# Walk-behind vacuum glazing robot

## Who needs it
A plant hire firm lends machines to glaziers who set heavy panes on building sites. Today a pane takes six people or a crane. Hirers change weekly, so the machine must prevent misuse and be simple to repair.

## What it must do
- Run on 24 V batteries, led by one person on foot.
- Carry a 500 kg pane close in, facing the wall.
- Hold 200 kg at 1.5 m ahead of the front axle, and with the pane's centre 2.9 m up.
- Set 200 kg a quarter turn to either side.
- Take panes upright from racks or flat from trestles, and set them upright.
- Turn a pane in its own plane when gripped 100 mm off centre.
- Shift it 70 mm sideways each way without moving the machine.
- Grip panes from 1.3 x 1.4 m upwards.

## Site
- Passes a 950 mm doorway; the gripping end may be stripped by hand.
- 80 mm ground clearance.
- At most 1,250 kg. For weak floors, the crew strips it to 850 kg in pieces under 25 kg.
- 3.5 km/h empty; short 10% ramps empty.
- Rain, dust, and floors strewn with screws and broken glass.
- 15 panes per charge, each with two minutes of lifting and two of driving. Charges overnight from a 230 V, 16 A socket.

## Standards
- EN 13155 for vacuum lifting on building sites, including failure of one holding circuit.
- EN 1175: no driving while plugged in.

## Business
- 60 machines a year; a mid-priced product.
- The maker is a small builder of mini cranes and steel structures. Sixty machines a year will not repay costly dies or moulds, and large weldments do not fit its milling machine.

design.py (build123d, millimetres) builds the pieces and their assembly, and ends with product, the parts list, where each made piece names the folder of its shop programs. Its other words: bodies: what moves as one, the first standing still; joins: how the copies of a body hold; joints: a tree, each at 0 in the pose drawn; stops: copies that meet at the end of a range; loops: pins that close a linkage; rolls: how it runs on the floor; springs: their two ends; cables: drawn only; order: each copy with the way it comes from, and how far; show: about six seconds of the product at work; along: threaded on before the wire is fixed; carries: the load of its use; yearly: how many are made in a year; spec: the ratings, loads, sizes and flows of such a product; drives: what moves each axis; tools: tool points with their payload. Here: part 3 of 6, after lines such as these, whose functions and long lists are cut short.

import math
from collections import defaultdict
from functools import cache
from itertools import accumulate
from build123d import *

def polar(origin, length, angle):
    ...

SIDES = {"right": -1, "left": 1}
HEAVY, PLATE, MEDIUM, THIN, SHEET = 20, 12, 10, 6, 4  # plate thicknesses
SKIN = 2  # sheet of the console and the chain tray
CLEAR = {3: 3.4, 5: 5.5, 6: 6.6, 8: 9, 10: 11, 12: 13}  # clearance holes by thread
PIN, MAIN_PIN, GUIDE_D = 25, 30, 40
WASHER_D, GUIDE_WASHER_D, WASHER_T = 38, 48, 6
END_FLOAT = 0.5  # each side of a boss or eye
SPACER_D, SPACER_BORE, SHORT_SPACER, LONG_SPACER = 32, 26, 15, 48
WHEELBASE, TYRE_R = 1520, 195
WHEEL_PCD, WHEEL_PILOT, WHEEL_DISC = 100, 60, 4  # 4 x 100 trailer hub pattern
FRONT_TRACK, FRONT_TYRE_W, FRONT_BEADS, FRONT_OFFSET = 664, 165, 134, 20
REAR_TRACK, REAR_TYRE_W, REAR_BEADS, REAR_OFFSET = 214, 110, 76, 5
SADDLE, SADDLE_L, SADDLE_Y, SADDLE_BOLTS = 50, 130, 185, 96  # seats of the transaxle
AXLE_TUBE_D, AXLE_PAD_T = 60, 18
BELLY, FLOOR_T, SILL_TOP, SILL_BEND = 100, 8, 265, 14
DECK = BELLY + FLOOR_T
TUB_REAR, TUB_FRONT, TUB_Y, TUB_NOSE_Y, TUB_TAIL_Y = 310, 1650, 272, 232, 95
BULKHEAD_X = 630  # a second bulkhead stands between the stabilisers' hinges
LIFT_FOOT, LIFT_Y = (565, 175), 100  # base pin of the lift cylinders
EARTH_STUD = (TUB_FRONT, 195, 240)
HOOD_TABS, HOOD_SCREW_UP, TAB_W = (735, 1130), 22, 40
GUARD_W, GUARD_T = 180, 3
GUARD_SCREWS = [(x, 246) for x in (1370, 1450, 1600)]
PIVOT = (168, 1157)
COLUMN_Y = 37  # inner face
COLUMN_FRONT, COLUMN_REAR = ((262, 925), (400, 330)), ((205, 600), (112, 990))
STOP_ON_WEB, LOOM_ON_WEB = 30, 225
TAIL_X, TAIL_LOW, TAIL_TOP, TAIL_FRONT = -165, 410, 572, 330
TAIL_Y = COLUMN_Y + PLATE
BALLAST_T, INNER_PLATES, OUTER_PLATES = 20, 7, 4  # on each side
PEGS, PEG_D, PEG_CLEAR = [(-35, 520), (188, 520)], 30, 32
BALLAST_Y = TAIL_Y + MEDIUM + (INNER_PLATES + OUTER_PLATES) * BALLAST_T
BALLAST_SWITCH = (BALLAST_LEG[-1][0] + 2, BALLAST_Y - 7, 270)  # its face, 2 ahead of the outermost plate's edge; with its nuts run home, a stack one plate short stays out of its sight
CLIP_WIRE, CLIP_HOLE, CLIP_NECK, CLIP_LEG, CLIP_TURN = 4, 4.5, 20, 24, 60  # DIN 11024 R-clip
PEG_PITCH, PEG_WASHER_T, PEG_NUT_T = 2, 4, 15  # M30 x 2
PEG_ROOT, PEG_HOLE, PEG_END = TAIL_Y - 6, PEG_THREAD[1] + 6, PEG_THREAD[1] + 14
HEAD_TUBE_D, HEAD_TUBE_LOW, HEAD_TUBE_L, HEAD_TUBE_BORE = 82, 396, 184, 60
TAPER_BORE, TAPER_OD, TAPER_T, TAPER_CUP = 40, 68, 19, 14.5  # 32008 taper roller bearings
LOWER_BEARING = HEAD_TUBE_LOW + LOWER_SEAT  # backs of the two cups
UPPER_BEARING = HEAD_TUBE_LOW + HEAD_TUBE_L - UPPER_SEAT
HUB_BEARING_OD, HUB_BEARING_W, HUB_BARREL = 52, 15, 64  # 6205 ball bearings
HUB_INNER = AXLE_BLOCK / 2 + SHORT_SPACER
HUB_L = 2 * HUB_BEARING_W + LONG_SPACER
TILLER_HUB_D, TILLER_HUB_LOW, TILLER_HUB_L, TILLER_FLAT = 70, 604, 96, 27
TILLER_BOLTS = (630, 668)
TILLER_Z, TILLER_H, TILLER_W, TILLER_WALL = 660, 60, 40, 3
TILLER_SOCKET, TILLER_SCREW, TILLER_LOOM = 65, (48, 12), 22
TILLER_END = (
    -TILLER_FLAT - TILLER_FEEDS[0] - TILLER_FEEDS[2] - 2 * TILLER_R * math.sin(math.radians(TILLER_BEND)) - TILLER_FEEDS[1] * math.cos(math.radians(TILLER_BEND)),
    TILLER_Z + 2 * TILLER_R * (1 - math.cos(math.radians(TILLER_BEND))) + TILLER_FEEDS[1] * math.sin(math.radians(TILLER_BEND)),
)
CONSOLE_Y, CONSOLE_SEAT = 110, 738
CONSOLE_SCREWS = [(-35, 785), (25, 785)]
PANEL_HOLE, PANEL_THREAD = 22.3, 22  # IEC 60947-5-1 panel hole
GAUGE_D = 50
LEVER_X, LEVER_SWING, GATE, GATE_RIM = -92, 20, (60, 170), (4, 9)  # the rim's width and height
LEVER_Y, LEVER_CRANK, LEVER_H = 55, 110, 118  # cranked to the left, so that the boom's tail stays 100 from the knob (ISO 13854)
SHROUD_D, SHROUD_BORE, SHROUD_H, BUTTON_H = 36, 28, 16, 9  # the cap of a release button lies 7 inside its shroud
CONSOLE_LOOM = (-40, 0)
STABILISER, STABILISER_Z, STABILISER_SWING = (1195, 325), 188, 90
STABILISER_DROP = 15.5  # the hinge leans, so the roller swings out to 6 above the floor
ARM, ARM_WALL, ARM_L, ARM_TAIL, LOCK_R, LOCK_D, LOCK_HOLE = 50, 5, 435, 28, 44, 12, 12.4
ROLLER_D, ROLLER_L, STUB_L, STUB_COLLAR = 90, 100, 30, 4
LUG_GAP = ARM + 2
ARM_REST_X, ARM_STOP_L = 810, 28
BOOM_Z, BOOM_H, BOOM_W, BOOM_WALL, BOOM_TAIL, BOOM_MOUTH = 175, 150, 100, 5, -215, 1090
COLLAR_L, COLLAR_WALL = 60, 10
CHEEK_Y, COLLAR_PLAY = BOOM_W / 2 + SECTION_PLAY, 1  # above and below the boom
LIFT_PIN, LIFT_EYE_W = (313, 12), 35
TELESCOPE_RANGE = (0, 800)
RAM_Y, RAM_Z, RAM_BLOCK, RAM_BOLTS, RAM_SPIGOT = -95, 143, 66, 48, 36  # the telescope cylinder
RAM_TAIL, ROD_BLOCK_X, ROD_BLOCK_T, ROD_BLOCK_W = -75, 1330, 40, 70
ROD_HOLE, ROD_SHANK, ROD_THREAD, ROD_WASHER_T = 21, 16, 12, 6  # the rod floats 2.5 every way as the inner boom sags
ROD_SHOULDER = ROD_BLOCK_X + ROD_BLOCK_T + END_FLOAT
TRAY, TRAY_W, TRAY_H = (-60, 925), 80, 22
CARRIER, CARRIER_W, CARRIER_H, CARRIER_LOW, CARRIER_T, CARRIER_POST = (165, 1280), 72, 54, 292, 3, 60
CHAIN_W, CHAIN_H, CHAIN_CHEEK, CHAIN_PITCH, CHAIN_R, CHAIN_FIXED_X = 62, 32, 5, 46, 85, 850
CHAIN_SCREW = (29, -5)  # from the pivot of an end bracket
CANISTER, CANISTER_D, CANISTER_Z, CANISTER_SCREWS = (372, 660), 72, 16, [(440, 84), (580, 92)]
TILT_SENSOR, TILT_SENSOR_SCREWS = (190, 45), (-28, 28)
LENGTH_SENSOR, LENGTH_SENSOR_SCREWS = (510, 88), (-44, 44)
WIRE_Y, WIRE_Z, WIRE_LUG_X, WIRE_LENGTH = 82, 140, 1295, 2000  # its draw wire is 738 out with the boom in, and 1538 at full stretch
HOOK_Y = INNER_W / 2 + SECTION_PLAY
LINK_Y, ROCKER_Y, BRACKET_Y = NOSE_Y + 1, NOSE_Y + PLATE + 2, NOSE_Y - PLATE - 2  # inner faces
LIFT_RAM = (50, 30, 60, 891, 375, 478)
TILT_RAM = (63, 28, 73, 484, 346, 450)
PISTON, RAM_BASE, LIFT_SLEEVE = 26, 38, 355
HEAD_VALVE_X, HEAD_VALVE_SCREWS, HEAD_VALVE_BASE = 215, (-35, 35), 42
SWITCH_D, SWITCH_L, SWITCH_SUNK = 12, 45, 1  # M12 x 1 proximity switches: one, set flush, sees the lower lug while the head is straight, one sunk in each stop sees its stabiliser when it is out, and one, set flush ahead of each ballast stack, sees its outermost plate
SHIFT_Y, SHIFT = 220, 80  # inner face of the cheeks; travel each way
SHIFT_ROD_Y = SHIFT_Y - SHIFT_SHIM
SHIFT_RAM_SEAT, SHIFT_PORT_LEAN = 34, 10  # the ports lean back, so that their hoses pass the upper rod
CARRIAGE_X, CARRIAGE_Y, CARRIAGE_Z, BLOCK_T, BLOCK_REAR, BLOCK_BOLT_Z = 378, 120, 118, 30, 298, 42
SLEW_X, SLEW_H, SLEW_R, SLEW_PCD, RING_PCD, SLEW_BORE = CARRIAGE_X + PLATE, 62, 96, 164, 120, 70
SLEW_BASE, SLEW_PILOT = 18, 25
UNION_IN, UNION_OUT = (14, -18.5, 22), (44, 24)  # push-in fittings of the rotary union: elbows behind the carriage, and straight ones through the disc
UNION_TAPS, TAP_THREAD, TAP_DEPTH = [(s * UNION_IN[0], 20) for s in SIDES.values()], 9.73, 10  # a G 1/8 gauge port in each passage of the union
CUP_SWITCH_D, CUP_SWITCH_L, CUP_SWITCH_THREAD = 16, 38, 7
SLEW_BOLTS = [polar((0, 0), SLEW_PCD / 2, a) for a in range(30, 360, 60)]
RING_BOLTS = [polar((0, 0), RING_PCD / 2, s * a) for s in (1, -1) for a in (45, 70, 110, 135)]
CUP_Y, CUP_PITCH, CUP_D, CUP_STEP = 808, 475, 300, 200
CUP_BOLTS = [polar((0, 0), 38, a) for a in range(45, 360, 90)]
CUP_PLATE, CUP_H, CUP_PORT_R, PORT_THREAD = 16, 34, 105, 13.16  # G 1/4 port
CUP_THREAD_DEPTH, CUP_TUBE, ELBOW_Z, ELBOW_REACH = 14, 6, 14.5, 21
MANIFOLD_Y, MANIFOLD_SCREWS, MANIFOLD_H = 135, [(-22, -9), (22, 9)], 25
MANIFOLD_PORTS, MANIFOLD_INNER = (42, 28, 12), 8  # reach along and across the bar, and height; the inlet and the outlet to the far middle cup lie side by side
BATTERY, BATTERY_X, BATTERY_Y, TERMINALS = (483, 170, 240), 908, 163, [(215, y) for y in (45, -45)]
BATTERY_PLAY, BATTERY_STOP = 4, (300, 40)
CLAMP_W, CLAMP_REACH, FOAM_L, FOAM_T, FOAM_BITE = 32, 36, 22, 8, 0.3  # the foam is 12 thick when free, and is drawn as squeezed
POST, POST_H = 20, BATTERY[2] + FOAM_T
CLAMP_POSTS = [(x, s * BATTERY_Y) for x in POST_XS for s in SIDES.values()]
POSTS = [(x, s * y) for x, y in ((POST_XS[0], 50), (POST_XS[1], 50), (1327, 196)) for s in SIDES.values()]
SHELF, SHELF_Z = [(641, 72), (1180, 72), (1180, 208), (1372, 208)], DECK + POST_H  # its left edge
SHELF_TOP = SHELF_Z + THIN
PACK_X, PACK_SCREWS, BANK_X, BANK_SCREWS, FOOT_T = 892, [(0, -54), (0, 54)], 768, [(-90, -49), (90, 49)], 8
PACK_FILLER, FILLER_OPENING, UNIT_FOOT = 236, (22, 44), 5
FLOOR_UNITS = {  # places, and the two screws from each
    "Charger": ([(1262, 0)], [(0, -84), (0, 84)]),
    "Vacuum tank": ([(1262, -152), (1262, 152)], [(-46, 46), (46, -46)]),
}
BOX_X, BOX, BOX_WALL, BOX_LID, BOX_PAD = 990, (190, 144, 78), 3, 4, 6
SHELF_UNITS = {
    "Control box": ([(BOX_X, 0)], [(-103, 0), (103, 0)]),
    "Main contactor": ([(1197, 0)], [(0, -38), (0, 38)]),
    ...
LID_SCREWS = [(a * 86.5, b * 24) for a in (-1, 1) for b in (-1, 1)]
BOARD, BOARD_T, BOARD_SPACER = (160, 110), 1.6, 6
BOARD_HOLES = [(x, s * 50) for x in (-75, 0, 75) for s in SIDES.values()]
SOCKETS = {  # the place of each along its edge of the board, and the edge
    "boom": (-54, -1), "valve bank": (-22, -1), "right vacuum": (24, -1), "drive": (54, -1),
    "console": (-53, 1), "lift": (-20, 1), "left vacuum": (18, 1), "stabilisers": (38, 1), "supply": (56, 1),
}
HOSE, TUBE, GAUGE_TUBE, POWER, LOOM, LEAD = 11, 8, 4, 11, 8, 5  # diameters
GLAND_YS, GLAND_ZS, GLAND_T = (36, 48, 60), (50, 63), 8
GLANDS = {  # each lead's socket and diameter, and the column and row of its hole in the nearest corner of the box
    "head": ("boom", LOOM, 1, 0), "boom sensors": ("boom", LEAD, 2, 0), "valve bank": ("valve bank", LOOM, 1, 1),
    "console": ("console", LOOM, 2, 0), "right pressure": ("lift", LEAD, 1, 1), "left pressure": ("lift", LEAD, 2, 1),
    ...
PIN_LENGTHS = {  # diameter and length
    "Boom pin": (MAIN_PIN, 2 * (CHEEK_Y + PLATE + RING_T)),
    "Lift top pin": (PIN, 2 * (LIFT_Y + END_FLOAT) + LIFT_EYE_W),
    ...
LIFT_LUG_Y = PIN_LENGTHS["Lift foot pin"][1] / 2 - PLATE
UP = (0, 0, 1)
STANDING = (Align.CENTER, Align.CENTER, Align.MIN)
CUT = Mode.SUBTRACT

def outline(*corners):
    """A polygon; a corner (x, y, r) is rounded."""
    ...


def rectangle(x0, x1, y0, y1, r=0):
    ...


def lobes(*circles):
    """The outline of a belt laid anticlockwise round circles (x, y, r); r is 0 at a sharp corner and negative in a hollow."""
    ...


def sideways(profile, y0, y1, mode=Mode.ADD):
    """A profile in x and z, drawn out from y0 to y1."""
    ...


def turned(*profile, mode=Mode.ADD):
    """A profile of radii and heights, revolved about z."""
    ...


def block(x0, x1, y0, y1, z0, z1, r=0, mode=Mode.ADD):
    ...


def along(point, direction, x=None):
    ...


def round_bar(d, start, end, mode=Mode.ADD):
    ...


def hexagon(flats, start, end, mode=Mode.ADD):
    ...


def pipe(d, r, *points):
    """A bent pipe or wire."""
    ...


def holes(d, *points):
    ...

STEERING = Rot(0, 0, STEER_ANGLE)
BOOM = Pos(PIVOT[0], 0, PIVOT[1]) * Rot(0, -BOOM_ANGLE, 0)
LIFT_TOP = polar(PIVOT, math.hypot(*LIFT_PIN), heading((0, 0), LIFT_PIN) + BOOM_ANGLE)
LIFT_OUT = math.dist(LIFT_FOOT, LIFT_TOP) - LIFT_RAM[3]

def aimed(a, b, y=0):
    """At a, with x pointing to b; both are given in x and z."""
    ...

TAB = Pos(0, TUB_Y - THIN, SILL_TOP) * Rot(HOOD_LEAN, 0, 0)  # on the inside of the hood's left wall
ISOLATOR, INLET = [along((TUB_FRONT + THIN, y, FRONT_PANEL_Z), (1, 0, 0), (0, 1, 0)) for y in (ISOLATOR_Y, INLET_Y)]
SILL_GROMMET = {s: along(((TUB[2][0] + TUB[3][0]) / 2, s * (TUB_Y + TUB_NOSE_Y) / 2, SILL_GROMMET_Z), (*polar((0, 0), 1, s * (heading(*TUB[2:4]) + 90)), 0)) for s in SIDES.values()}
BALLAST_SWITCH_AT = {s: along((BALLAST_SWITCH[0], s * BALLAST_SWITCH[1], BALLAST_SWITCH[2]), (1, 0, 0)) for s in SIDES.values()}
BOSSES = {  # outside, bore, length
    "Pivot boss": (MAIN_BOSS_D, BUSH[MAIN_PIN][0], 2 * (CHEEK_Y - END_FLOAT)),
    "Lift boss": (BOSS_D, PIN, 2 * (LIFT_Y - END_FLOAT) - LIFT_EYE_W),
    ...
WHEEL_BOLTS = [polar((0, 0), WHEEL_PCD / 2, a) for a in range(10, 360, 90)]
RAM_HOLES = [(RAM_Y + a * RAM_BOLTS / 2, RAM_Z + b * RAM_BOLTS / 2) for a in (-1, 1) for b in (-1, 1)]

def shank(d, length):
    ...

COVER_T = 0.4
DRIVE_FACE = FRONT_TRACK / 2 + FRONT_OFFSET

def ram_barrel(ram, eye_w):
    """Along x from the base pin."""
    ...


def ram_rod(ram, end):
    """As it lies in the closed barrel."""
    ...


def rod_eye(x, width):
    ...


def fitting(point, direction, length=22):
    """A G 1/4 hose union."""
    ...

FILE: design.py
@cache
def make_lift_rod_end():
    top = LIFT_RAM[3]
    with BuildPart() as end:
        round_bar(40, (top - LIFT_SLEEVE, 0, 0), (top - 44, 0, 0))
        round_bar(32, (top - 46, 0, 0), (top, 0, 0))
        round_bar(LIFT_RAM[1], (top - LIFT_SLEEVE, 0, 0), (top - LIFT_SLEEVE + 40, 0, 0), CUT)
        rod_eye(top, LIFT_EYE_W)
    return end.part


HEAD_VALVE_UP, HEAD_VALVE_INLETS, HEAD_VALVE_OUTLETS = TILT_RAM[2] / 2 + 10, (-12, 12), (34, 59)


@cache
def make_tilt_barrel():
    with BuildPart() as barrel:
        block(HEAD_VALVE_X - 55, HEAD_VALVE_X + 55, -16, 16, 20, HEAD_VALVE_UP)
        for x, port in ((HEAD_VALVE_X - 50, 52), (HEAD_VALVE_X + 50, TILT_RAM[5] - 44)):
            round_bar(8, (x, 0, HEAD_VALVE_UP - 5), (port, 0, HEAD_VALVE_UP - 5))
            round_bar(20, (port, 0, 20), (port, 0, HEAD_VALVE_UP + 4))
        ram_barrel(TILT_RAM, 2 * (HOOK_Y - SHORT_SPACER - END_FLOAT))
        for x in HEAD_VALVE_SCREWS:
            round_bar(6, (HEAD_VALVE_X + x, 0, HEAD_VALVE_UP), (HEAD_VALVE_X + x, 0, HEAD_VALVE_UP - 10), CUT)
    return barrel.part


@cache
def make_tilt_rod():
    with BuildPart() as rod:
        ram_rod(TILT_RAM, TILT_RAM[3])
        rod_eye(TILT_RAM[3], 2 * (ROCKER_Y - SHORT_SPACER - END_FLOAT))
    return rod.part


@cache
def make_head_valve():
    """Sends the oil to the tilt or the shift cylinder, and holds the tilt."""
    with BuildPart() as valve:
        block(-50, 50, -28, 28, 0, HEAD_VALVE_BASE, 2)
        block(-92, -50, -28, 28, 12, 72, 2)
        block(-24, 24, -28, 28, HEAD_VALVE_BASE, 80)
        block(50, 78, -28, 28, 22, 72, 2)
        round_bar(30, (-60, 0, 60), (60, 0, 60))
        round_bar(34, (0, 0, 80), (0, 0, 126))
        pipe(12, 14, (-66, 0, 70), (-66, 0, 122), (0, 0, 116))
        pipe(12, 14, (62, 0, 70), (44, 0, 140), (0, 0, 118))
        hexagon(17, (-92, 0, 52), (-122, 0, 52))
        for z in HEAD_VALVE_OUTLETS:
            fitting((78, 0, z), (1, 0, 0), 30)
        for x in HEAD_VALVE_INLETS:
            fitting((x, 28, 60), (0, 1, 0))
        for x in HEAD_VALVE_SCREWS:
            holes(CLEAR[6], (x, 0))
            round_bar(12, (x, 0, HEAD_VALVE_BASE), (x, 0, 150), CUT)
    return valve.part


RAM_FLANGE_X = BOOM_MOUTH - COLLAR_L
RAM_PISTON_X = 130


@cache
def make_telescope_barrel():
    """On its own axis, at the boom's x."""
    half, front = RAM_BLOCK / 2 - 1, RAM_FLANGE_X
    with BuildPart() as barrel:
        round_bar(50, (RAM_TAIL, 0, 0), (front, 0, 0))
        block(front - PLATE, front, -half, half, -half, half)
        round_bar(RAM_SPIGOT - 0.5, (front, 0, 0), (front + 30, 0, 0))
        pipe(10, 10, (100, 0, 38), (front - 42, 0, 38), (front - 42, 0, 20))  # to the rod side
        round_bar(56, (560, 0, 0), (580, 0, 0))
        block(560, 580, -8, 8, 20, 46)
        round_bar(40, (RAM_PISTON_X + TELESCOPE_RANGE[0], 0, 0), (RAM_PISTON_X + PISTON + TELESCOPE_RANGE[1], 0, 0), CUT)
        round_bar(PIN + 0.06, (RAM_PISTON_X, 0, 0), (front + 30, 0, 0), CUT)
        for y, z in RAM_HOLES:
            round_bar(8, (front, y - RAM_Y, z - RAM_Z), (front - PLATE, y - RAM_Y, z - RAM_Z), CUT)
    return barrel.part


@cache
def make_telescope_valve():
    with BuildPart() as valve:
        block(45, 100, -44, 14, -16, 56, 3)
        for z, x in ((0, -10), (40, -35)):
            round_bar(16, (45, -34, z), (x - 40, -34, z))
            hexagon(22, (x + 44, -34, z), (x + 10, -34, z))
            hexagon(18, (x - 10, -34, z), (x - 24, -34, z))
        round_bar(50, (RAM_TAIL, 0, 0), (101, 0, 0), CUT)
    return valve.part


@cache
def make_telescope_rod():
    with BuildPart() as rod:
        round_bar(40 - 0.06, (RAM_PISTON_X, 0, 0), (RAM_PISTON_X + PISTON, 0, 0))
        round_bar(PIN, (RAM_PISTON_X, 0, 0), (ROD_BLOCK_X, 0, 0))
        round_bar(ROD_SHANK, (ROD_BLOCK_X, 0, 0), (ROD_SHOULDER, 0, 0))
        round_bar(ROD_THREAD, (ROD_SHOULDER, 0, 0), (ROD_SHOULDER + 24, 0, 0))
    return rod.part


@cache
def make_shift_barrel():
    """Along z."""
    inner, spigot, rod = CARRIAGE_Y - BLOCK_T, SHIFT_RAM_SEAT / 2 - 0.05, 10.03
    with BuildPart() as barrel:
        round_bar(42, (0, 0, -inner), (0, 0, inner))
        round_bar(2 * spigot, (0, 0, -CARRIAGE_Y), (0, 0, CARRIAGE_Y))
        for z in (12 - inner, inner - 12):
            fitting((*polar((0, 0), 20, 90 + SHIFT_PORT_LEAN), z), (*polar((0, 0), 1, 90 + SHIFT_PORT_LEAN), 0))
        round_bar(32, (0, 0, -SHIFT - 8), (0, 0, SHIFT + 8), CUT)
        holes(2 * rod, (0, 0))
    return barrel.part


@cache
def make_shift_rod():
    with BuildPart() as rod:
        round_bar(20, (0, 0, -SHIFT_ROD_Y), (0, 0, SHIFT_ROD_Y))
        round_bar(32 - 0.06, (0, 0, -8), (0, 0, 8))
        for s in SIDES.values():
            round_bar(10, (0, 0, s * SHIFT_ROD_Y), (0, 0, s * (SHIFT_ROD_Y - 22)), CUT)
    return rod.part


WORM_Y, WORM_Z, MOTOR_PORTS = 108, 30, (150, 177)


def slew_ring_profile(gap):
    return [(0, SLEW_BASE - gap), (84 + gap, SLEW_BASE - gap), (84 + gap, 44 + gap), (74 + gap, 44 + gap), (74 + gap, SLEW_H + gap), (0, SLEW_H + gap)]


@cache
def make_slew_housing():
    """z points to the glass and y up."""
    z = WORM_Z
    with BuildPart() as housing:
        turned((0, 0), (SLEW_R, 0), (SLEW_R, SLEW_H - 8, 6), (0, SLEW_H - 8))
        for s in SIDES.values():
            x, back, down = s * UNION_IN[0], *UNION_IN[1:]
            round_bar(13, (x, 0, 0), (x, 0, back - 6.5))
            round_bar(12, (x, 0, back), (x, -down, back))
        round_bar(56, (-100, WORM_Y, z), (105, WORM_Y, z))  # worm, 62:1
        block(-112, -100, WORM_Y - 34, WORM_Y + 34, 2, 2 * z - 2, 3)
        round_bar(54, (-112, WORM_Y, z), (-200, WORM_Y, z))  # orbital motor
        for x in MOTOR_PORTS:
            fitting((-x, WORM_Y - 26, z), (0, -1, 0))
        turned(*slew_ring_profile(0.05), mode=CUT)
        for x, y in SLEW_BOLTS:
            round_bar(10, (x, y, 0), (x, y, SLEW_BASE - 2), CUT)
        for x, y in UNION_TAPS:
            round_bar(TAP_THREAD, (x, y, 0), (x, y, TAP_DEPTH), CUT)
    return housing.part


@cache
def make_slew_ring():
    with BuildPart() as ring:  # worm wheel on its ball race
        turned(*slew_ring_profile(0))
        turned((0, SLEW_H), (SLEW_PILOT / 2 - 0.03, SLEW_H), (SLEW_PILOT / 2 - 0.03, SLEW_H + 5), (SLEW_PILOT / 2 - 1, SLEW_H + 6), (0, SLEW_H + 6))
        for y in (-UNION_OUT[0], UNION_OUT[0]):
            round_bar(14, (0, y, SLEW_H), (0, y, SLEW_H + UNION_OUT[1]))
        for x, y in RING_BOLTS:
            round_bar(10, (x, y, SLEW_H), (x, y, SLEW_H - 22), CUT)
    return ring.part


PACK_Z, PACK_PORT_Y, PACK_RELAY = 88, 29, (-190, -120)


@cache
def make_power_pack():
    with BuildPart() as pack:
        block(-40, 40, -64, 64, 0, FOOT_T, 5)
        block(-42, 42, -42, 42, FOOT_T, PACK_Z + 60, 4)
        extrude(Plane.YZ.offset(42) * Pos(0, PACK_Z) * rectangle(-65, 65, -76, 124, 30), 214, dir=(1, 0, 0))  # tank
        round_bar(34, (PACK_FILLER, 0, PACK_Z + 120), (PACK_FILLER, 0, POST_H + 28))  # filler, with the return filter under its cap
        round_bar(116, (-42, 0, PACK_Z), (-225, 0, PACK_Z))  # motor
        round_bar(44, *[(x, 0, PACK_Z + 72) for x in PACK_RELAY])  # its relay
        for y in (-PACK_PORT_Y, PACK_PORT_Y):
            fitting((0, y, PACK_Z + 60), UP)
        holes(CLEAR[8], *PACK_SCREWS)
    return pack.part


BANK_L, BANK_H, BANK_INLET_Z, BANK_PORT_XS, BANK_PORT_Y = 216, 75, 52, (-97, -75, -53, -31), 15
BANK_SOCKET = (60, -54, GLAND_ZS[1])


@cache
def make_valve_bank():
    half = BANK_L / 2
    with BuildPart() as bank:
        block(-half, half, -57, 57, 0, FOOT_T, 5)
        block(-half, half, -40, 40, FOOT_T, BANK_H, 3)
        for s in SIDES.values():
            for x in (-4, 24, 52, 80):
                round_bar(27, (x, 20 * s, BANK_H), (x, 20 * s, BANK_H + 55))  # coils
                hexagon(17, (x, 20 * s, BANK_H + 55), (x, 20 * s, BANK_H + 65))
            for x in BANK_PORT_XS:
                fitting((x, s * BANK_PORT_Y, BANK_H), UP)
            fitting((-half, s * PACK_PORT_Y, BANK_INLET_Z), (-1, 0, 0))
        x, y, z = BANK_SOCKET
        block(x - 36, x, y, -40, z - 7, z + 7, 2)  # socket of the coils
        holes(CLEAR[8], *BANK_SCREWS)
    return bank.part


# ---------------------------------------------------------------- vacuum and electrics
@cache
def make_cup_plate():
    """The back lies on z = 0, the glass towards -z."""
    r = CUP_D / 2 - 12
    with BuildPart() as plate:
        turned((0, 0), (55, 0), (62, -4), (r - 4, -4), (r, -8), (r, -CUP_PLATE), (0, -CUP_PLATE))
        for x, y in CUP_BOLTS:
            round_bar(8, (x, y, 0), (x, y, -CUP_THREAD_DEPTH), CUT)
        holes(PORT_THREAD, (CUP_PORT_R, 0))
    return plate.part


@cache
def make_cup_seal():
    r, lip = CUP_D / 2 - 12, CUP_D / 2
    with BuildPart() as seal:
        turned((r, -9), (r + 5, -9, 2), (r + 6, -24), (lip, 2 - CUP_H), (lip, -CUP_H), (lip - 4, -CUP_H), (r - 6, -24), (r - 22, -24), (r - 22, -CUP_PLATE), (r, -CUP_PLATE))
    return seal.part


@cache
def make_manifold():
    """x points to its own upright."""
    (x, y, z), side = MANIFOLD_PORTS, MANIFOLD_INNER
    with BuildPart() as manifold:
        block(-30, 30, -16, 16, 0, MANIFOLD_H, 2)
        round_bar(14, (0, -y, z), (0, y, z))
        for v in (-side, side):
            round_bar(14, (-x, v, z), (0, v, z))
        round_bar(CUP_TUBE, (0, -y, z), (0, y, z), CUT)
        round_bar(CUP_TUBE, (-x, -side, z), (-30, -side, z), CUT)
        round_bar(TUBE, (-x, side, z), (-24, side, z), CUT)
        round_bar(CUP_TUBE, (-24, side, z), (0, side, z), CUT)
        holes(CLEAR[5], *MANIFOLD_SCREWS)
    return manifold.part


@cache
def make_battery():
    length, w, h = BATTERY
    with BuildPart() as battery:
        block(-length / 2, length / 2, -w / 2, w / 2, 0, h, 6)
        for x, y in TERMINALS:
            round_bar(20, (x, y, h), (x, y, h + 8))
            hexagon(13, (x, y, h + 8), (x, y, h + 16))  # M8 terminal
    return battery.part


@cache
def make_battery_foam():
    """Under its clamp."""
    with BuildPart() as foam:
        block(CLAMP_REACH - FOAM_L, CLAMP_REACH, -CLAMP_W / 2, CLAMP_W / 2, -FOAM_T - FOAM_BITE, 0, 3)
    return foam.part


def unit_foot(name, x, y):
    block(-x, x, -y, y, 0, UNIT_FOOT, 4)
    holes(CLEAR[5], *(SHELF_UNITS | FLOOR_UNITS)[name][1])


def gland(lead):
    """The middle of a lead's hole in the control box."""
    socket, _, column, row = GLANDS[lead]
    x, side = SOCKETS[socket]
    return Vector(math.copysign(BOX[0] / 2, x), side * GLAND_YS[column], GLAND_ZS[row])

@cache
def make_control_box():
    x, y, h = BOX[0] / 2, BOX[1] / 2, BOX[2]
    with BuildPart() as box:
        unit_foot("Control box", x + 15, 12)
        block(-x, x, -y, y, 0, h, 6)
        for s in SIDES.values():  # the glands are split, so that leads go in with their plugs on
            block(-x - GLAND_T, x + GLAND_T, *sorted((s * (GLAND_YS[0] - 8), s * (GLAND_YS[1] + 8))), GLAND_ZS[0] - 8, GLAND_ZS[1] + 8, 2)
        block(BOX_WALL - x, x - BOX_WALL, BOX_WALL - y, y - BOX_WALL, BOX_WALL, h, 3, CUT)
        for places, outside, d, top, depth in ((BOARD_HOLES, 9, 3, BOX_PAD, 5), (LID_SCREWS, 12, 5, h, 9)):
            for u, v in places:
                round_bar(outside, (u, v, 0), (u, v, top))
                round_bar(d, (u, v, top), (u, v, top - depth), CUT)
        for lead, (_, d, *_) in GLANDS.items():
            round_bar(d, *[gland(lead) + Vector(reach, 0, 0) for reach in (-GLAND_T, GLAND_T)], CUT)
    return box.part


@cache
def make_box_lid():
    with BuildPart() as lid:
        block(-BOX[0] / 2, BOX[0] / 2, -BOX[1] / 2, BOX[1] / 2, 0, BOX_LID, 6)
        holes(CLEAR[5], *LID_SCREWS)
    return lid.part


TRACTION_POSTS = [(x, 25, 58) for x in (36, 12, -12, -36)]


@cache
def make_traction_controller():
    with BuildPart() as unit:
        unit_foot("Traction controller", 75, 52)
        block(-56, 56, -50, 50, UNIT_FOOT, 44, 8)
        for x, y, z in TRACTION_POSTS:
            round_bar(14, (x, y, 44), (x, y, z))
        block(-25, 25, -40, -18, 44, 56, 2)
    return unit.part


@cache
def make_main_contactor():
    with BuildPart() as unit:
        unit_foot("Main contactor", 22, 46)
        round_bar(46, (0, 0, UNIT_FOOT), (0, 0, 55))
        block(-23, 23, -26, 26, 55, 80, 4)
        for y in (-14, 14):
            hexagon(13, (0, y, 80), (0, y, 94))
    return unit.part


@cache
def make_fuse_holder():
    with BuildPart() as unit:
        unit_foot("Fuse holder", 18, 56)
        block(-16, 16, -40, 40, UNIT_FOOT, 22, 3)
        block(-10, 10, -16, 16, 22, 30)
        for y in (-28, 28):
            hexagon(13, (0, y, 22), (0, y, 38))
    return unit.part


@cache
def make_charger():
    with BuildPart() as unit:
        unit_foot("Charger", 55, 92)
        block(-55, 55, -76, 76, UNIT_FOOT, 70, 4)
        for x in range(-44, 45, 11):
            block(x - 3, x + 3, -76, 76, 58, 70, mode=CUT)
    return unit.part


PUMP_PORT, VALVE_PORTS, VALVE_TOP = (34, 42, 76), {"gauge": -21, "cups": -7, "tank": 7, "pump": 21}, 50
TANK_R, TANK_H, TANK_PORT = 58, 215, (0, 22, 226)


@cache
def make_vacuum_pump():
    with BuildPart() as unit:
        unit_foot("Vacuum pump", 36, 30)
        block(-20, 20, -28, 28, UNIT_FOOT, 20)
        round_bar(44, (0, -70, 38), (0, 20, 38))
        block(-22, 22, 15, 68, 12, 84, 5)
        round_bar(13, (0, 42, PUMP_PORT[2]), PUMP_PORT)
    return unit.part


@cache
def make_vacuum_valve():
    with BuildPart() as unit:
        unit_foot("Vacuum valve", 18, 68)
        block(-18, 18, -54, 54, UNIT_FOOT, 38, 2)
        for y in (-41, 41):
            round_bar(24, (0, y, 38), (0, y, 72))  # grip and release coils
        hexagon(22, (-18, 0, 22), (-46, 0, 22))  # vacuum switch, with the block's socket
        for y in VALVE_PORTS.values():
            round_bar(13, (0, y, 38), (0, y, VALVE_TOP))
    return unit.part


@cache
def make_vacuum_tank():
    with BuildPart() as unit:
        unit_foot("Vacuum tank", 54, 54)
        turned((0, UNIT_FOOT), (TANK_R, UNIT_FOOT, 10), (TANK_R, TANK_H, 20), (0, TANK_H))
        hexagon(17, (0, 0, TANK_H), (0, 0, TANK_PORT[2] + 7))
        round_bar(13, (0, 0, TANK_PORT[2]), TANK_PORT)
    return unit.part


WIRE_OUTLET = (47, WIRE_Z - LENGTH_SENSOR[1], WIRE_Y - CHEEK_Y - PLATE)


@cache
def make_length_sensor():
    """x along the boom, y down."""
    x, up, out = WIRE_OUTLET
    with BuildPart() as unit:
        block(-52, 52, -14, 14, 0, UNIT_FOOT, 4)
        block(-35, 35, -up - 8, 14, 0, 38, 10)
        round_bar(10, (20, -up, out), (x, -up, out))
        holes(CLEAR[5], *[(u, 0) for u in LENGTH_SENSOR_SCREWS])
    return unit.part


@cache
def make_cup_switch():
    r, thread_r = CUP_SWITCH_D / 2, TAP_THREAD / 2
    with BuildPart() as switch:
        turned(*shank(TAP_THREAD, CUP_SWITCH_THREAD), (thread_r, 0), (0, 0))
        hexagon(14, (0, 0, 0), (0, 0, 14))
        turned((0, 14), (r, 14), (r, CUP_SWITCH_L, 2), (0, CUP_SWITCH_L))
    return switch.part


@cache
def make_proximity_switch():
    with BuildPart() as switch:
        turned((0, 0), (SWITCH_D / 2 - 0.6, 0), (SWITCH_D / 2, 0.6), (SWITCH_D / 2, SWITCH_L), (0, SWITCH_L))
    return switch.part


@cache
def make_tilt_sensor():
    with BuildPart() as unit:
        block(-35, 35, -20, 20, 0, UNIT_FOOT, 4)
        block(-21, 21, -20, 20, UNIT_FOOT, 22, 4)
        holes(CLEAR[5], *[(x, 0) for x in TILT_SENSOR_SCREWS])
    return unit.part


def panel_barrel(collar, height, depth=34):
    """Collar on the panel's face, threaded barrel and contacts behind it."""
    turned((0, -depth), (10, -depth), (10, -14), (PANEL_THREAD / 2, -14), (PANEL_THREAD / 2, 0), (collar / 2, 0), (collar / 2, height, min(2, height / 2)), (0, height))


@cache
def make_stop_body():
    with BuildPart() as body:
        panel_barrel(30, 11)
    return body.part


@cache
def make_stop_head():
    with BuildPart() as head:
        turned((0, 11), (10, 11), (10, 20), (20, 22), (20, 36, 8), (0, 39))
    return head.part


@cache
def make_panel_switch(grip):
    with BuildPart() as switch:
        panel_barrel(30, 6)
        block(-grip / 2, grip / 2, -3, 3, 6, 6 + 0.6 * grip, 2)
    return switch.part


@cache
def make_push_button():
    with BuildPart() as button:
        panel_barrel(30, 6)
        round_bar(20, (0, 0, 6), (0, 0, BUTTON_H))
    return button.part


@cache
def make_release_button():
    with BuildPart() as button:
        panel_barrel(SHROUD_D, SHROUD_H)
        round_bar(SHROUD_BORE, (0, 0, 6), (0, 0, SHROUD_H), CUT)
        round_bar(20, (0, 0, 6), (0, 0, BUTTON_H))
    return button.part


@cache
def make_battery_meter():
    with BuildPart() as meter:
        panel_barrel(30, 8)
    return meter.part


@cache
def make_alarm():
    with BuildPart() as alarm:
        panel_barrel(66, 30)
        turned((0, 30), (28, 30), (26, 62, 16), (0, 62))
    return alarm.part


@cache
def make_isolator():
    with BuildPart() as switch:
        panel_barrel(46, 10, 62)
        block(-28, 28, -6, 6, 10, 26, 5)
    return switch.part


@cache
def make_charging_inlet():
    with BuildPart() as inlet:  # with its cap on
        panel_barrel(34, 18)
    return inlet.part


@cache
def make_gauge():
    r = GAUGE_D / 2
    with BuildPart() as gauge:
        turned((0, -40), (6.5, -40), (6.5, -26), (r, -26), (r, 0), (r + 4, 0), (r + 3, 4), (r - 2, 4), (r - 2, 2), (0, 2))
    return gauge.part


LEVER_PIVOT = 4


@cache
def make_lever_base():
    x, y, (rim_w, rim_h) = GATE[0] / 2, GATE[1] / 2, GATE_RIM
    with BuildPart() as base:
        block(-x, x, -y - LEVER_Y, y - LEVER_Y, 0, rim_h, 8)
        block(rim_w - x, x - rim_w, rim_w - y - LEVER_Y, y - rim_w - LEVER_Y, 3, rim_h, 4, CUT)
        panel_barrel(36, 12)
        for a in (-LEVER_SWING, 0, LEVER_SWING):  # the gate
            with Locations(Pos(0, 0, LEVER_PIVOT) * Rot(0, a, 0)):
                Box(9, 9.2, 30, align=STANDING, mode=CUT)
        round_bar(14.1, (0, -4.6, LEVER_PIVOT), (0, 4.6, LEVER_PIVOT), CUT)
    return base.part


@cache
def make_lever():
    foot = LEVER_H - 78
    with BuildPart() as lever:
        pipe(9, 10, (0, 0, 0), (0, 0, 24), (0, LEVER_CRANK, foot - 12), (0, LEVER_CRANK, foot + 4))
        knob = outline((0, foot), (4.5, foot), (8, foot + 4), (13, LEVER_H - 12, 20), (11, LEVER_H, 6), (0, LEVER_H))
        revolve(Pos(0, LEVER_CRANK) * (Plane.XZ * knob), Axis((0, LEVER_CRANK, 0), UP))
        round_bar(14, (0, -4.5, 0), (0, 4.5, 0))
    return lever.part


@cache
def make_canister():
    """Holds the manual. At the boom's x and z."""
    (x0, x1), r = CANISTER, CANISTER_D / 2
    with BuildPart() as canister:
        round_bar(CANISTER_D, (x0, 0, CANISTER_Z), (x1 - 10, 0, CANISTER_Z))
        round_bar(CANISTER_D + 8, (x1 - 70, 0, CANISTER_Z), (x1, 0, CANISTER_Z))
        fillet(canister.edges().group_by(Axis.X)[-1], 8)
        round_bar(CANISTER_D - 6, (x0 + 3, 0, CANISTER_Z), (x1 - 6, 0, CANISTER_Z), CUT)
        for x, z in CANISTER_SCREWS:
            block(x - 9, x + 9, r - 3, CHEEK_Y, CANISTER_Z - 6, z + 8)
            round_bar(6, (x, CHEEK_Y, z), (x, CHEEK_Y - 12, z), CUT)
    return canister.part


def chain_link(socket=True, boss=True, width=CHAIN_W):
    """Along x from its first pivot: the outer leaf has the socket, the inner leaf the hollow boss."""
    r, outside, inside, middle = CHAIN_H / 2, CHAIN_W / 2, CHAIN_W / 2 - CHAIN_CHEEK, CHAIN_PITCH / 2
    leaf = CHAIN_CHEEK / 2 - 0.1
    x0, x1 = r + 0.5 if socket else 6, CHAIN_PITCH - (r + 0.5 if boss else 6)
    with BuildPart() as link:
        for s in SIDES.values():
            block(x0, x1, *sorted((s * inside, s * outside)), -r, r)
            block(x0, x1, *sorted((s * inside, s * width / 2)), 4 - r, r - 4)
            block(middle - 6, middle + 6, -inside, inside, *sorted((s * r, s * (r - 2.5))))
            if socket:
                sideways(lobes((0, 0, r), (middle, -r, 0), (middle, r, 0)), *sorted((s * outside, s * (outside - leaf))))
                round_bar(14.2, (0, s * inside, 0), (0, s * outside, 0), CUT)
            if boss:
                sideways(lobes((middle, r, 0), (middle, -r, 0), (CHAIN_PITCH, 0, r)), *sorted((s * inside, s * (inside + leaf))))
                round_bar(14, (CHAIN_PITCH, s * inside, 0), (CHAIN_PITCH, s * outside, 0))
                round_bar(9, (CHAIN_PITCH, s * inside, 0), (CHAIN_PITCH, s * outside, 0), CUT)
        if socket != boss:
            x, z = CHAIN_END_SCREWS[socket]
            round_bar(6, (x, -width, z), (x, width, z), CUT)
    return link.part


CHAIN_END_SCREWS = [(CHAIN_PITCH - CHAIN_SCREW[0], -CHAIN_SCREW[1]), CHAIN_SCREW]  # the anchor lies upside down
CHAIN_END_WIDTHS = [TRAY_W - 2 * SKIN, CARRIER_W - 2 * CARRIER_T]


@cache
def make_chain_link():
    return chain_link()


@cache
def make_chain_anchor():
    return chain_link(socket=False, width=CHAIN_END_WIDTHS[0])


@cache
def make_chain_driver():
    return chain_link(boss=False, width=CHAIN_END_WIDTHS[1])


# ---------------------------------------------------------------- places, joins and order of assembly
AT, BODIES, JOINS, ORDER = defaultdict(list), defaultdict(list), [], []
X, Y, Z = Vector(1, 0, 0), Vector(0, 1, 0), Vector(0, 0, 1)
HERE, FLIP = Location(), Rot(180, 0, 0)
AHEAD, ABOVE = BOOM.x_axis.direction, BOOM.z_axis.direction


def numbers(vector):
    return [round(v, 5) for v in vector]


def place(body, piece, spot):
    AT[piece].append(spot)
    BODIES[body].append(f"{piece}-{len(AT[piece])}")
    return BODIES[body][-1]


def put(steps, copies, way, travel, then=None):
    """One step: the copies come from that way, or round a corner."""
    steps.append({"put": copies, "path": [numbers(way * travel), numbers(then)]} if then else {"put": copies, "from": numbers(way), "travel": travel})


def fit(steps, body, piece, *spots, way=None, travel=60, then=None, **joins):
    """Places copies and puts them on, each down its own z axis unless a way is given; joins: weld=[copies] and the like."""
    copies, ways = [place(body, piece, spot) for spot in spots], defaultdict(list)
    for copy, spot in zip(copies, spots):
        ways[tuple(numbers(way or spot.z_axis.direction))].append(copy)
        JOINS.extend([copy, other, kind] for kind, others in joins.items() for other in others)
    for direction, together in ways.items():
        put(steps, together, Vector(direction), travel, then)
    return copies


def fit_unit(steps, spot, way, travel, *parts):
    """The parts of one bought unit go in together: (body, piece), with a shift if the part has moved."""
    copies = [place(body, piece, spot * shift[0] if shift else spot) for body, piece, *shift in parts]
    put(steps, copies, way, travel)
    return copies


def fit_group(steps, name, built, way, travel, then=None):
    steps.append({"group": name, "steps": built})
    put(steps, ["@" + name], way, travel, then)


def flank(s, y, t, frame=HERE):
    """For a plate drawn in x and z, from y outwards on side s."""
    return frame * Pos(0, max(s * y, s * (y + t)), 0) * Rot(90, 0, 0)


def across(x, frame=HERE):
    """For a plate drawn in y and z, from x forwards."""
    return frame * along((x, 0, 0), X, Y)


def outward(s, point, y, frame=HERE):
    return frame * along((point[0], s * y, point[1]), Y * s, X)


def both_sides(points, y, frame=HERE):
    return [outward(s, point, y, frame) for s in SIDES.values() for point in points]


def ends(middle, length):
    return [middle * turn * Pos(0, 0, length / 2) for turn in (HERE, FLIP)]


def cap_pin(steps, body, *spots, then=None, washer="Pin washer"):
    fit(steps, body, washer, *spots, travel=20, then=then)
    fit(steps, body, "Pin screw", *[spot * Pos(0, 0, WASHER_T) for spot in spots], travel=30)


def fit_grommet(steps, body, piece, spot, panel):
    fit(steps, body, piece, spot, travel=14, snap=panel)


def fit_pin(steps, body, piece, middle, more=20, **cap):
    length = PIN_LENGTHS[piece][1]
    pin = fit(steps, body, piece, middle, travel=length + more)
    cap_pin(steps, body, *ends(middle, length), **cap)
    return pin


def fit_boss(steps, body, piece, middle, plates):
    length = BOSSES[piece][2]
    return fit(steps, body, piece, middle * Pos(0, 0, -length / 2), travel=length + 20, weld=plates)


def fit_bushes(steps, body, piece, middle, boss_copy):
    length = BOSSES[boss_copy[0].rpartition("-")[0]][2]
    return fit(steps, body, piece, *ends(middle, length), travel=40, press=boss_copy)


def weld(copies, others):
    JOINS.extend([copy, other, "weld"] for copy in copies for other in others)


def fit_units(units, level):
    """Each unit on its two screws; the tanks' elbows point outwards."""
    for piece, (places, screws) in units.items():
        fit(ORDER, "frame", piece, *[Pos(x, y, level) * Rot(0, 0, 180 * (y < 0 and piece == "Vacuum tank")) for x, y in places], travel=260)
        fit(ORDER, "frame", "Cap screw M5", *[Pos(x + u, y + v, level + UNIT_FOOT) for x, y in places for u, v in screws], travel=260)


def fit_on_panel(steps, spot, panel, *pieces, nut="Panel nut", travel=46, then=None):
    copies = fit_unit(steps, spot, spot.z_axis.direction, 60, *[piece if isinstance(piece, tuple) else ("frame", piece) for piece in pieces])
    fit(steps, "frame", nut, spot * Pos(0, 0, -panel) * FLIP, travel=travel, then=then)
    return copies


# The frame is welded from the floor up; the column and the tail are welded and bored first, while they fit the mill
floor = fit(ORDER, "frame", "Floor", Pos(0, 0, BELLY))
steps = []
FRONT_WEB_AT, REAR_WEB_AT = [aimed(*edge) * Pos(0, 0, -2 * SHEET) for edge in (COLUMN_FRONT, COLUMN_REAR)]
BOOM_AXIS = outward(-1, PIVOT, 0)
column = fit(steps, "frame", "Column plate", flank(-1, COLUMN_Y, PLATE))
webs = fit(steps, "frame", "Front web", FRONT_WEB_AT, way=Y, travel=100, weld=column)
rear_web = fit(steps, "frame", "Rear web", REAR_WEB_AT, way=Y, travel=100, weld=column)
column += fit(steps, "frame", "Column plate", flank(1, COLUMN_Y, PLATE), way=Y, weld=webs + rear_web)
pivot_boss = fit_boss(steps, "frame", "Pivot boss", BOOM_AXIS, column)
fit_group(ORDER, "column", steps, Z, 60)
weld(column, floor)
bulkhead = fit(ORDER, "frame", "Middle bulkhead", across(BULKHEAD_X), weld=floor + column)
hinge_bulkhead = fit(ORDER, "frame", "Middle bulkhead", across(STABILISER[0] - MEDIUM / 2), way=Z, weld=floor)
fit(ORDER, "frame", "Lift lug", *[flank(s, LIFT_LUG_Y, PLATE) for s in SIDES.values()], way=Z, travel=200, weld=floor + bulkhead)
stern = fit(ORDER, "frame", "Rear bulkhead", across(TUB_REAR - MEDIUM), way=-X, travel=500, weld=floor + column)
steps = []
tail = fit(steps, "frame", "Tail side", flank(-1, TAIL_Y, MEDIUM))
lids = fit(steps, "frame", "Tail lid", Pos(0, 0, TAIL_LOW), Pos(0, 0, TAIL_TOP - MEDIUM), way=Y, travel=120, weld=tail)
head_tube = fit(steps, "frame", "Head tube", Pos(0, 0, HEAD_TUBE_LOW), travel=220, weld=lids)
tail += fit(steps, "frame", "Tail side", flank(1, TAIL_Y, MEDIUM), way=Y, weld=lids)
fit_group(ORDER, "tail", steps, -X, 400)
PEG_AT, pegs = {s: [outward(s, peg, 0) * Rot(0, 0, s * CLIP_TURN + 90 + 90 * s) for peg in PEGS] for s in SIDES.values()}, {}
ballast_bar = fit(ORDER, "frame", "Ballast bar", PEG_AT[-1][1], travel=PEG_END + 80, weld=tail)
for s, tail_side, plate in zip(SIDES.values(), tail, column):
    weld([tail_side], [plate])
    pegs[s] = fit(ORDER, "frame", "Ballast peg", PEG_AT[s][0], weld=[tail_side]) + ballast_bar
fit(ORDER, "frame", "Tail end", across(TAIL_X), way=-X, weld=tail + lids)
fit(ORDER, "frame", "Axle saddle", *[Pos(WHEELBASE, s * SADDLE_Y, DECK) for s in SIDES.values()], weld=floor)
fit(ORDER, "frame", "Shelf post", *[Pos(*post, DECK) for post in POSTS + CLAMP_POSTS], travel=200, weld=floor)
stop_ys = BATTERY_Y - BATTERY[1] / 2 - BATTERY_PLAY - THIN, BATTERY_Y + BATTERY[1] / 2 + BATTERY_PLAY
fit(ORDER, "frame", "Battery stop", *[flank(s, y, THIN) for s in SIDES.values() for y in stop_ys], way=Z, weld=floor)
sills, STABILISER_AT, STABILISER_STOPS, LEG_SWITCH_AT = [], {}, {}, {}
for side, s in SIDES.items():
    sills += fit(ORDER, "frame", f"{side.title()} sill", HERE, way=Y * s, weld=floor + bulkhead + hinge_bulkhead + stern)
    flange = Pos(0, 0, SILL_TOP - MEDIUM) if s > 0 else Pos(0, 0, SILL_TOP) * FLIP
    fit(ORDER, "frame", "Sill flange", flange, way=Z, weld=[sills[-1], column[s > 0], *bulkhead])
    fit(ORDER, "frame", "Hood tab", *[Pos(x, 0, 0) * Rot(0, 0, 90 - 90 * s) * TAB * Rot(90, 0, 0) for x in HOOD_TABS], way=Z, weld=sills[-1:])
    hinge = STABILISER_AT[side] = Pos(STABILISER[0], s * STABILISER[1], STABILISER_Z) * Rot(-s * STABILISER_DROP, 0, 0) * (FLIP if s > 0 else HERE)
    lugs = []
    for piece, up in (("Upper stabiliser lug", -s), ("Lower stabiliser lug", s)):
        lugs += fit(ORDER, "frame", piece, hinge * Pos(0, 0, (up * (LUG_GAP + MEDIUM) - MEDIUM) / 2), way=Y * s, weld=sills[-1:])
    stowed = fit(ORDER, "frame", "Stabiliser rest", hinge * along((ARM_REST_X - STABILISER[0] + s * MEDIUM / 2, 0, 0), X * -s, Y), way=Y * s, weld=sills[-1:])
    stop = hinge * along((ARM / 2, -LOCK_R - 18 + 1, 0), X, Y)
    STABILISER_STOPS[side] = stowed + fit(ORDER, "frame", "Stabiliser stop", stop, way=X, weld=lugs)
    LEG_SWITCH_AT[side] = stop * Pos(ARM_STOP_L / 2, 0, SWITCH_SUNK)
    fit(ORDER, "frame", "Switch bracket", along((BALLAST_SWITCH[0] + MEDIUM * (s < 0), 0, 0), X * s, Y * s), way=Y * s, weld=sills[-1:])
front_plate = fit(ORDER, "frame", "Front plate", across(TUB_FRONT), weld=floor + sills)
EARTH_AT = along(EARTH_STUD, -X)
fit(ORDER, "frame", "Earth stud", EARTH_AT, weld=front_plate)  # masked from the powder
fit_bushes(ORDER, "frame", "Main bush", BOOM_AXIS, pivot_boss)
fit_grommet(ORDER, "frame", "Web grommet", REAR_WEB_AT * Pos(LOOM_ON_WEB, 0, SHEET), rear_web)
for (side, s), sill_copy in zip(SIDES.items(), sills):
    fit_grommet(ORDER, "frame", "Sill grommet", SILL_GROMMET[s], [sill_copy])
    for spot, behind_face in ((LEG_SWITCH_AT[side], MEDIUM - SWITCH_SUNK), (BALLAST_SWITCH_AT[s], MEDIUM)):
        fit(ORDER, "frame", "Sealed switch", spot, travel=30)
        fit(ORDER, "frame", "Switch nut", spot * Pos(0, 0, behind_face), travel=SWITCH_L)
fit(ORDER, "frame", "Earth washer", EARTH_AT * Pos(0, 0, 1))
fit(ORDER, "frame", "Earth nut", EARTH_AT * Pos(0, 0, 3))  # on the earth lead's ring terminal, which is not drawn

# Steering
for back in (Pos(0, 0, LOWER_BEARING) * FLIP, Pos(0, 0, UPPER_BEARING)):
    cup, _ = fit_unit(ORDER, back, back.z_axis.direction, 60, ("frame", "Taper cup"), ("steering", "Taper cone"))
    JOINS.append([cup, *head_tube, "press"])
fit(ORDER, "frame", "Kingpin seal", Pos(0, 0, HEAD_TUBE_LOW), way=-Z, press=head_tube)
steps = []
axle_block = fit(steps, "steering", "Axle block", outward(-1, (0, TYRE_R), 0, STEERING))
fit(steps, "steering", "Kingpin", STEERING, weld=axle_block)
fit_group(ORDER, "kingpin", steps, -Z, 360)
fit(ORDER, "steering", "Kingpin cover", Pos(0, 0, UPPER_BEARING), travel=170)
fit(ORDER, "steering", "Kingpin nut", Pos(0, 0, UPPER_BEARING + TAPER_T + COVER_T), travel=170)
GRIP = STEERING * Pos(TILLER_END[0], 0, TILLER_END[1])
steps = []
tiller_hub = fit(steps, "steering", "Tiller hub", STEERING * Pos(0, 0, TILLER_HUB_LOW))
tiller = fit(steps, "steering", "Tiller", STEERING, way=-STEERING.x_axis.direction, weld=tiller_hub)
gusset = fit(steps, "steering", "Tiller gusset", flank(1, -MEDIUM / 2, MEDIUM, STEERING), weld=tiller + tiller_hub)
fit(steps, "steering", "Tiller sleeve", outward(-1, TILLER_SCREW, 0, GRIP), weld=tiller)
fit_grommet(steps, "steering", "Tiller grommet", STEERING * Pos(-TILLER_FLAT - TILLER_LOOM, 0, TILLER_Z + TILLER_H / 2), tiller)
fit_group(ORDER, "tiller", steps, Z, 160)
fit(ORDER, "steering", "Tiller bolt", *[outward(-1, (0, z), TILLER_HUB_D / 2, STEERING) for z in TILLER_BOLTS], travel=90)
fit(ORDER, "steering", "Tiller nut", *[outward(1, (0, z), TILLER_HUB_D / 2, STEERING) for z in TILLER_BOLTS])
wings = [("steering", "Throttle", flank(s, 47, 20, Pos(-146, 0, 1))) for s in SIDES.values()]
fit_unit(ORDER, GRIP, -STEERING.x_axis.direction, 90, ("steering", "Tiller head"), *wings)
fit(ORDER, "steering", "Button screw M6", *both_sides([TILLER_SCREW], TILLER_W / 2 + 4, GRIP), travel=30)


def fit_wheel(body, axle, centre, offset):
    fit_unit(ORDER, centre, centre.z_axis.direction, 200, (body, f"{axle} rim"), (body, f"{axle} tyre"))
    fit(ORDER, body, "Wheel bolt", *[centre * Pos(*bolt, offset + WHEEL_DISC) for bolt in WHEEL_BOLTS], travel=80)


fit(ORDER, "steering", "Rear axle", outward(-1, (0, TYRE_R), 0, STEERING), travel=200)
for side, s in SIDES.items():
    wheel, hub = f"{side} rear wheel", outward(s, (0, TYRE_R), HUB_INNER, STEERING)
    out = hub.z_axis.direction
    fit(ORDER, "steering", "Short spacer", hub * Pos(0, 0, -SHORT_SPACER), travel=130)
    steps = []
    barrel = fit(steps, wheel, "Rear hub", hub)
    for z, way in ((0, -out), (HUB_L - HUB_BEARING_W, out)):
        if z:
            fit(steps, "steering", "Long spacer", hub * Pos(0, 0, HUB_BEARING_W), travel=80)
        ring, _ = fit_unit(steps, hub * Pos(0, 0, z), way, 30, (wheel, "Wheel bearing outer"), ("steering", "Wheel bearing inner"))
        JOINS.append([ring, *barrel, "press"])
    fit_group(ORDER, f"{side} hub", steps, out, 130)
    fit(ORDER, "steering", "Short spacer", hub * Pos(0, 0, HUB_L))
    cap_pin(ORDER, "steering", hub * Pos(0, 0, HUB_L + SHORT_SPACER))
    fit_wheel(wheel, "Rear", outward(s, (0, TYRE_R), REAR_TRACK / 2, STEERING), REAR_OFFSET)

# Drive, guards, stabilisers and ballast
hubs = [(f"{side} front wheel", "Drive hub", outward(s, (0, 0), DRIVE_FACE)) for side, s in SIDES.items()]
fit_unit(ORDER, Pos(WHEELBASE, 0, TYRE_R), Z, 260, ("frame", "Transaxle"), *hubs)
fit(ORDER, "frame", "Axle bolt", *[Pos(WHEELBASE + a * SADDLE_BOLTS / 2, s * SADDLE_Y, DECK + SADDLE + AXLE_PAD_T) for a in (-1, 1) for s in SIDES.values()], travel=200)
for side, s in SIDES.items():
    steps = []
    web = fit(steps, "frame", "Guard web", flank(s, TUB_NOSE_Y, SHEET))
    fit(steps, "frame", "Guard", Pos(0, s * (TUB_NOSE_Y + GUARD_W / 2), 0), weld=web)
    fit_group(ORDER, f"{side} guard", steps, Z, 200)
    fit(ORDER, "frame", "Guard screw", *[outward(s, screw, TUB_NOSE_Y + SHEET) for screw in GUARD_SCREWS], travel=30)
    fit_wheel(f"{side} front wheel", "Front", outward(s, (WHEELBASE, TYRE_R), FRONT_TRACK / 2), FRONT_OFFSET)
    steps, leg, hinge = [], f"{side} stabiliser", STABILISER_AT[side]
    tip = hinge * along((-ARM_L, 0, 0), -X)
    arm = fit(steps, leg, "Stabiliser arm", hinge)
    fit(steps, leg, "Roller stub", tip, weld=arm)
    fit(steps, f"{side} roller", "Roller", tip * Pos(0, 0, STUB_COLLAR + END_FLOAT / 2), travel=120)
    cap_pin(steps, leg, tip * Pos(0, 0, STUB_COLLAR + ROLLER_L + END_FLOAT))
    fit_group(ORDER, leg, steps, -X, 100, Y * s * 200)
    middle = hinge * (FLIP if s > 0 else HERE)
    fit_pin(ORDER, "frame", "Stabiliser pin", middle)
    fit(ORDER, f"{side} lock", "Lock pin", middle * Pos(-LOCK_R, 0, LUG_GAP / 2 + MEDIUM), travel=110)
    for k in range(INNER_PLATES + OUTER_PLATES):
        fit(ORDER, "frame", "Inner ballast" if k < INNER_PLATES else "Outer ballast", flank(s, TAIL_Y + MEDIUM + k * BALLAST_T, BALLAST_T), way=Y * s, travel=280)
    fit(ORDER, "frame", "Peg washer", *[spot * Pos(0, 0, BALLAST_Y) for spot in PEG_AT[s]])
    fit(ORDER, "frame", "Peg nut", *[spot * Pos(0, 0, BALLAST_Y + PEG_WASHER_T) for spot in PEG_AT[s]])
    for spot, peg in zip(PEG_AT[s], pegs[s]):
        fit(ORDER, "frame", "Peg clip", spot * Pos(0, 0, PEG_HOLE), way=spot.y_axis.direction, travel=50, then=Y * s * 40, clamp=[peg])

# Lift cylinders
for side, s in SIDES.items():
    out = Pos(LIFT_OUT, 0, 0)
    ram = aimed(LIFT_FOOT, LIFT_TOP, s * LIFT_Y)
    fit_unit(ORDER, ram, ram.x_axis.direction, 450, (f"{side} lift barrel", "Lift barrel"), (f"{side} lift rod", "Lift rod", out), (f"{side} lift rod", "Lift rod end", out))
    fit(ORDER, "frame", "Short spacer", outward(s, LIFT_FOOT, TAIL_Y), way=Z, travel=120)
fit_pin(ORDER, "frame", "Lift foot pin", outward(-1, LIFT_FOOT, 0), more=150, then=Z * 150)

# Power, vacuum and controls; the batteries go in last, and come out with only their clamps and terminals undone
fit(ORDER, "frame", "Power pack", Pos(PACK_X, 0, DECK), travel=300)
fit(ORDER, "frame", "Cap screw M8", *[Pos(PACK_X + u, v, DECK + FOOT_T) for u, v in PACK_SCREWS], travel=300)
fit_units(FLOOR_UNITS, DECK)
fit_on_panel(ORDER, ISOLATOR, THIN, "Isolator", travel=60, then=Z * 400)
fit_on_panel(ORDER, INLET, THIN, "Charging inlet", travel=36, then=Z * 400)
fit(ORDER, "frame", "Shelf", Pos(0, 0, SHELF_Z))
fit(ORDER, "frame", "Cap screw M8", *[Pos(*post, SHELF_TOP) for post in POSTS])
fit(ORDER, "frame", "Valve bank", Pos(BANK_X, 0, SHELF_TOP))
fit(ORDER, "frame", "Cap screw M8", *[Pos(BANK_X + u, v, SHELF_TOP + FOOT_T) for u, v in BANK_SCREWS], travel=160)
fit_units(SHELF_UNITS, SHELF_TOP)
BOX_AT = Pos(BOX_X, 0, SHELF_TOP)
board = BOX_AT * Pos(0, 0, BOX_PAD)
fit(ORDER, "frame", "Board spacer", *[board * Pos(*hole) for hole in BOARD_HOLES], travel=130)
fit(ORDER, "frame", "Control board", board * Pos(0, 0, BOARD_SPACER), travel=130)
fit(ORDER, "frame", "Board screw", *[board * Pos(*hole, BOARD_SPACER + BOARD_T) for hole in BOARD_HOLES], travel=130)
fit(ORDER, "frame", "Box lid", BOX_AT * Pos(0, 0, BOX[2]))
fit(ORDER, "frame", "Cap screw M5", *[BOX_AT * Pos(*screw, BOX[2] + BOX_LID) for screw in LID_SCREWS])
fit(ORDER, "frame", "Battery", *[Pos(BATTERY_X, s * BATTERY_Y, DECK) for s in SIDES.values()], travel=400, rests=floor)
for k, (x, y) in enumerate(CLAMP_POSTS, 1):
    steps, spot = [], Pos(x, y, SHELF_Z) * Rot(0, 0, 180 * (x > BATTERY_X))
    fit(steps, "frame", "Battery foam", spot, way=-Z, glue=fit(steps, "frame", "Battery clamp", spot))
    fit_group(ORDER, f"battery clamp {k}", steps, Z, 60)
    fit(ORDER, "frame", "Cap screw M8", spot * Pos(0, 0, THIN))

steps = []
console_bracket = fit(steps, "frame", "Console bracket", HERE)
fit(steps, "frame", "Weld nut", *[spot * FLIP for spot in both_sides(CONSOLE_SCREWS, CONSOLE_Y - SKIN - SHEET)], travel=20, weld=console_bracket)
fit_grommet(steps, "frame", "Bracket grommet", Pos(*CONSOLE_LOOM, CONSOLE_SEAT + SHEET), console_bracket)
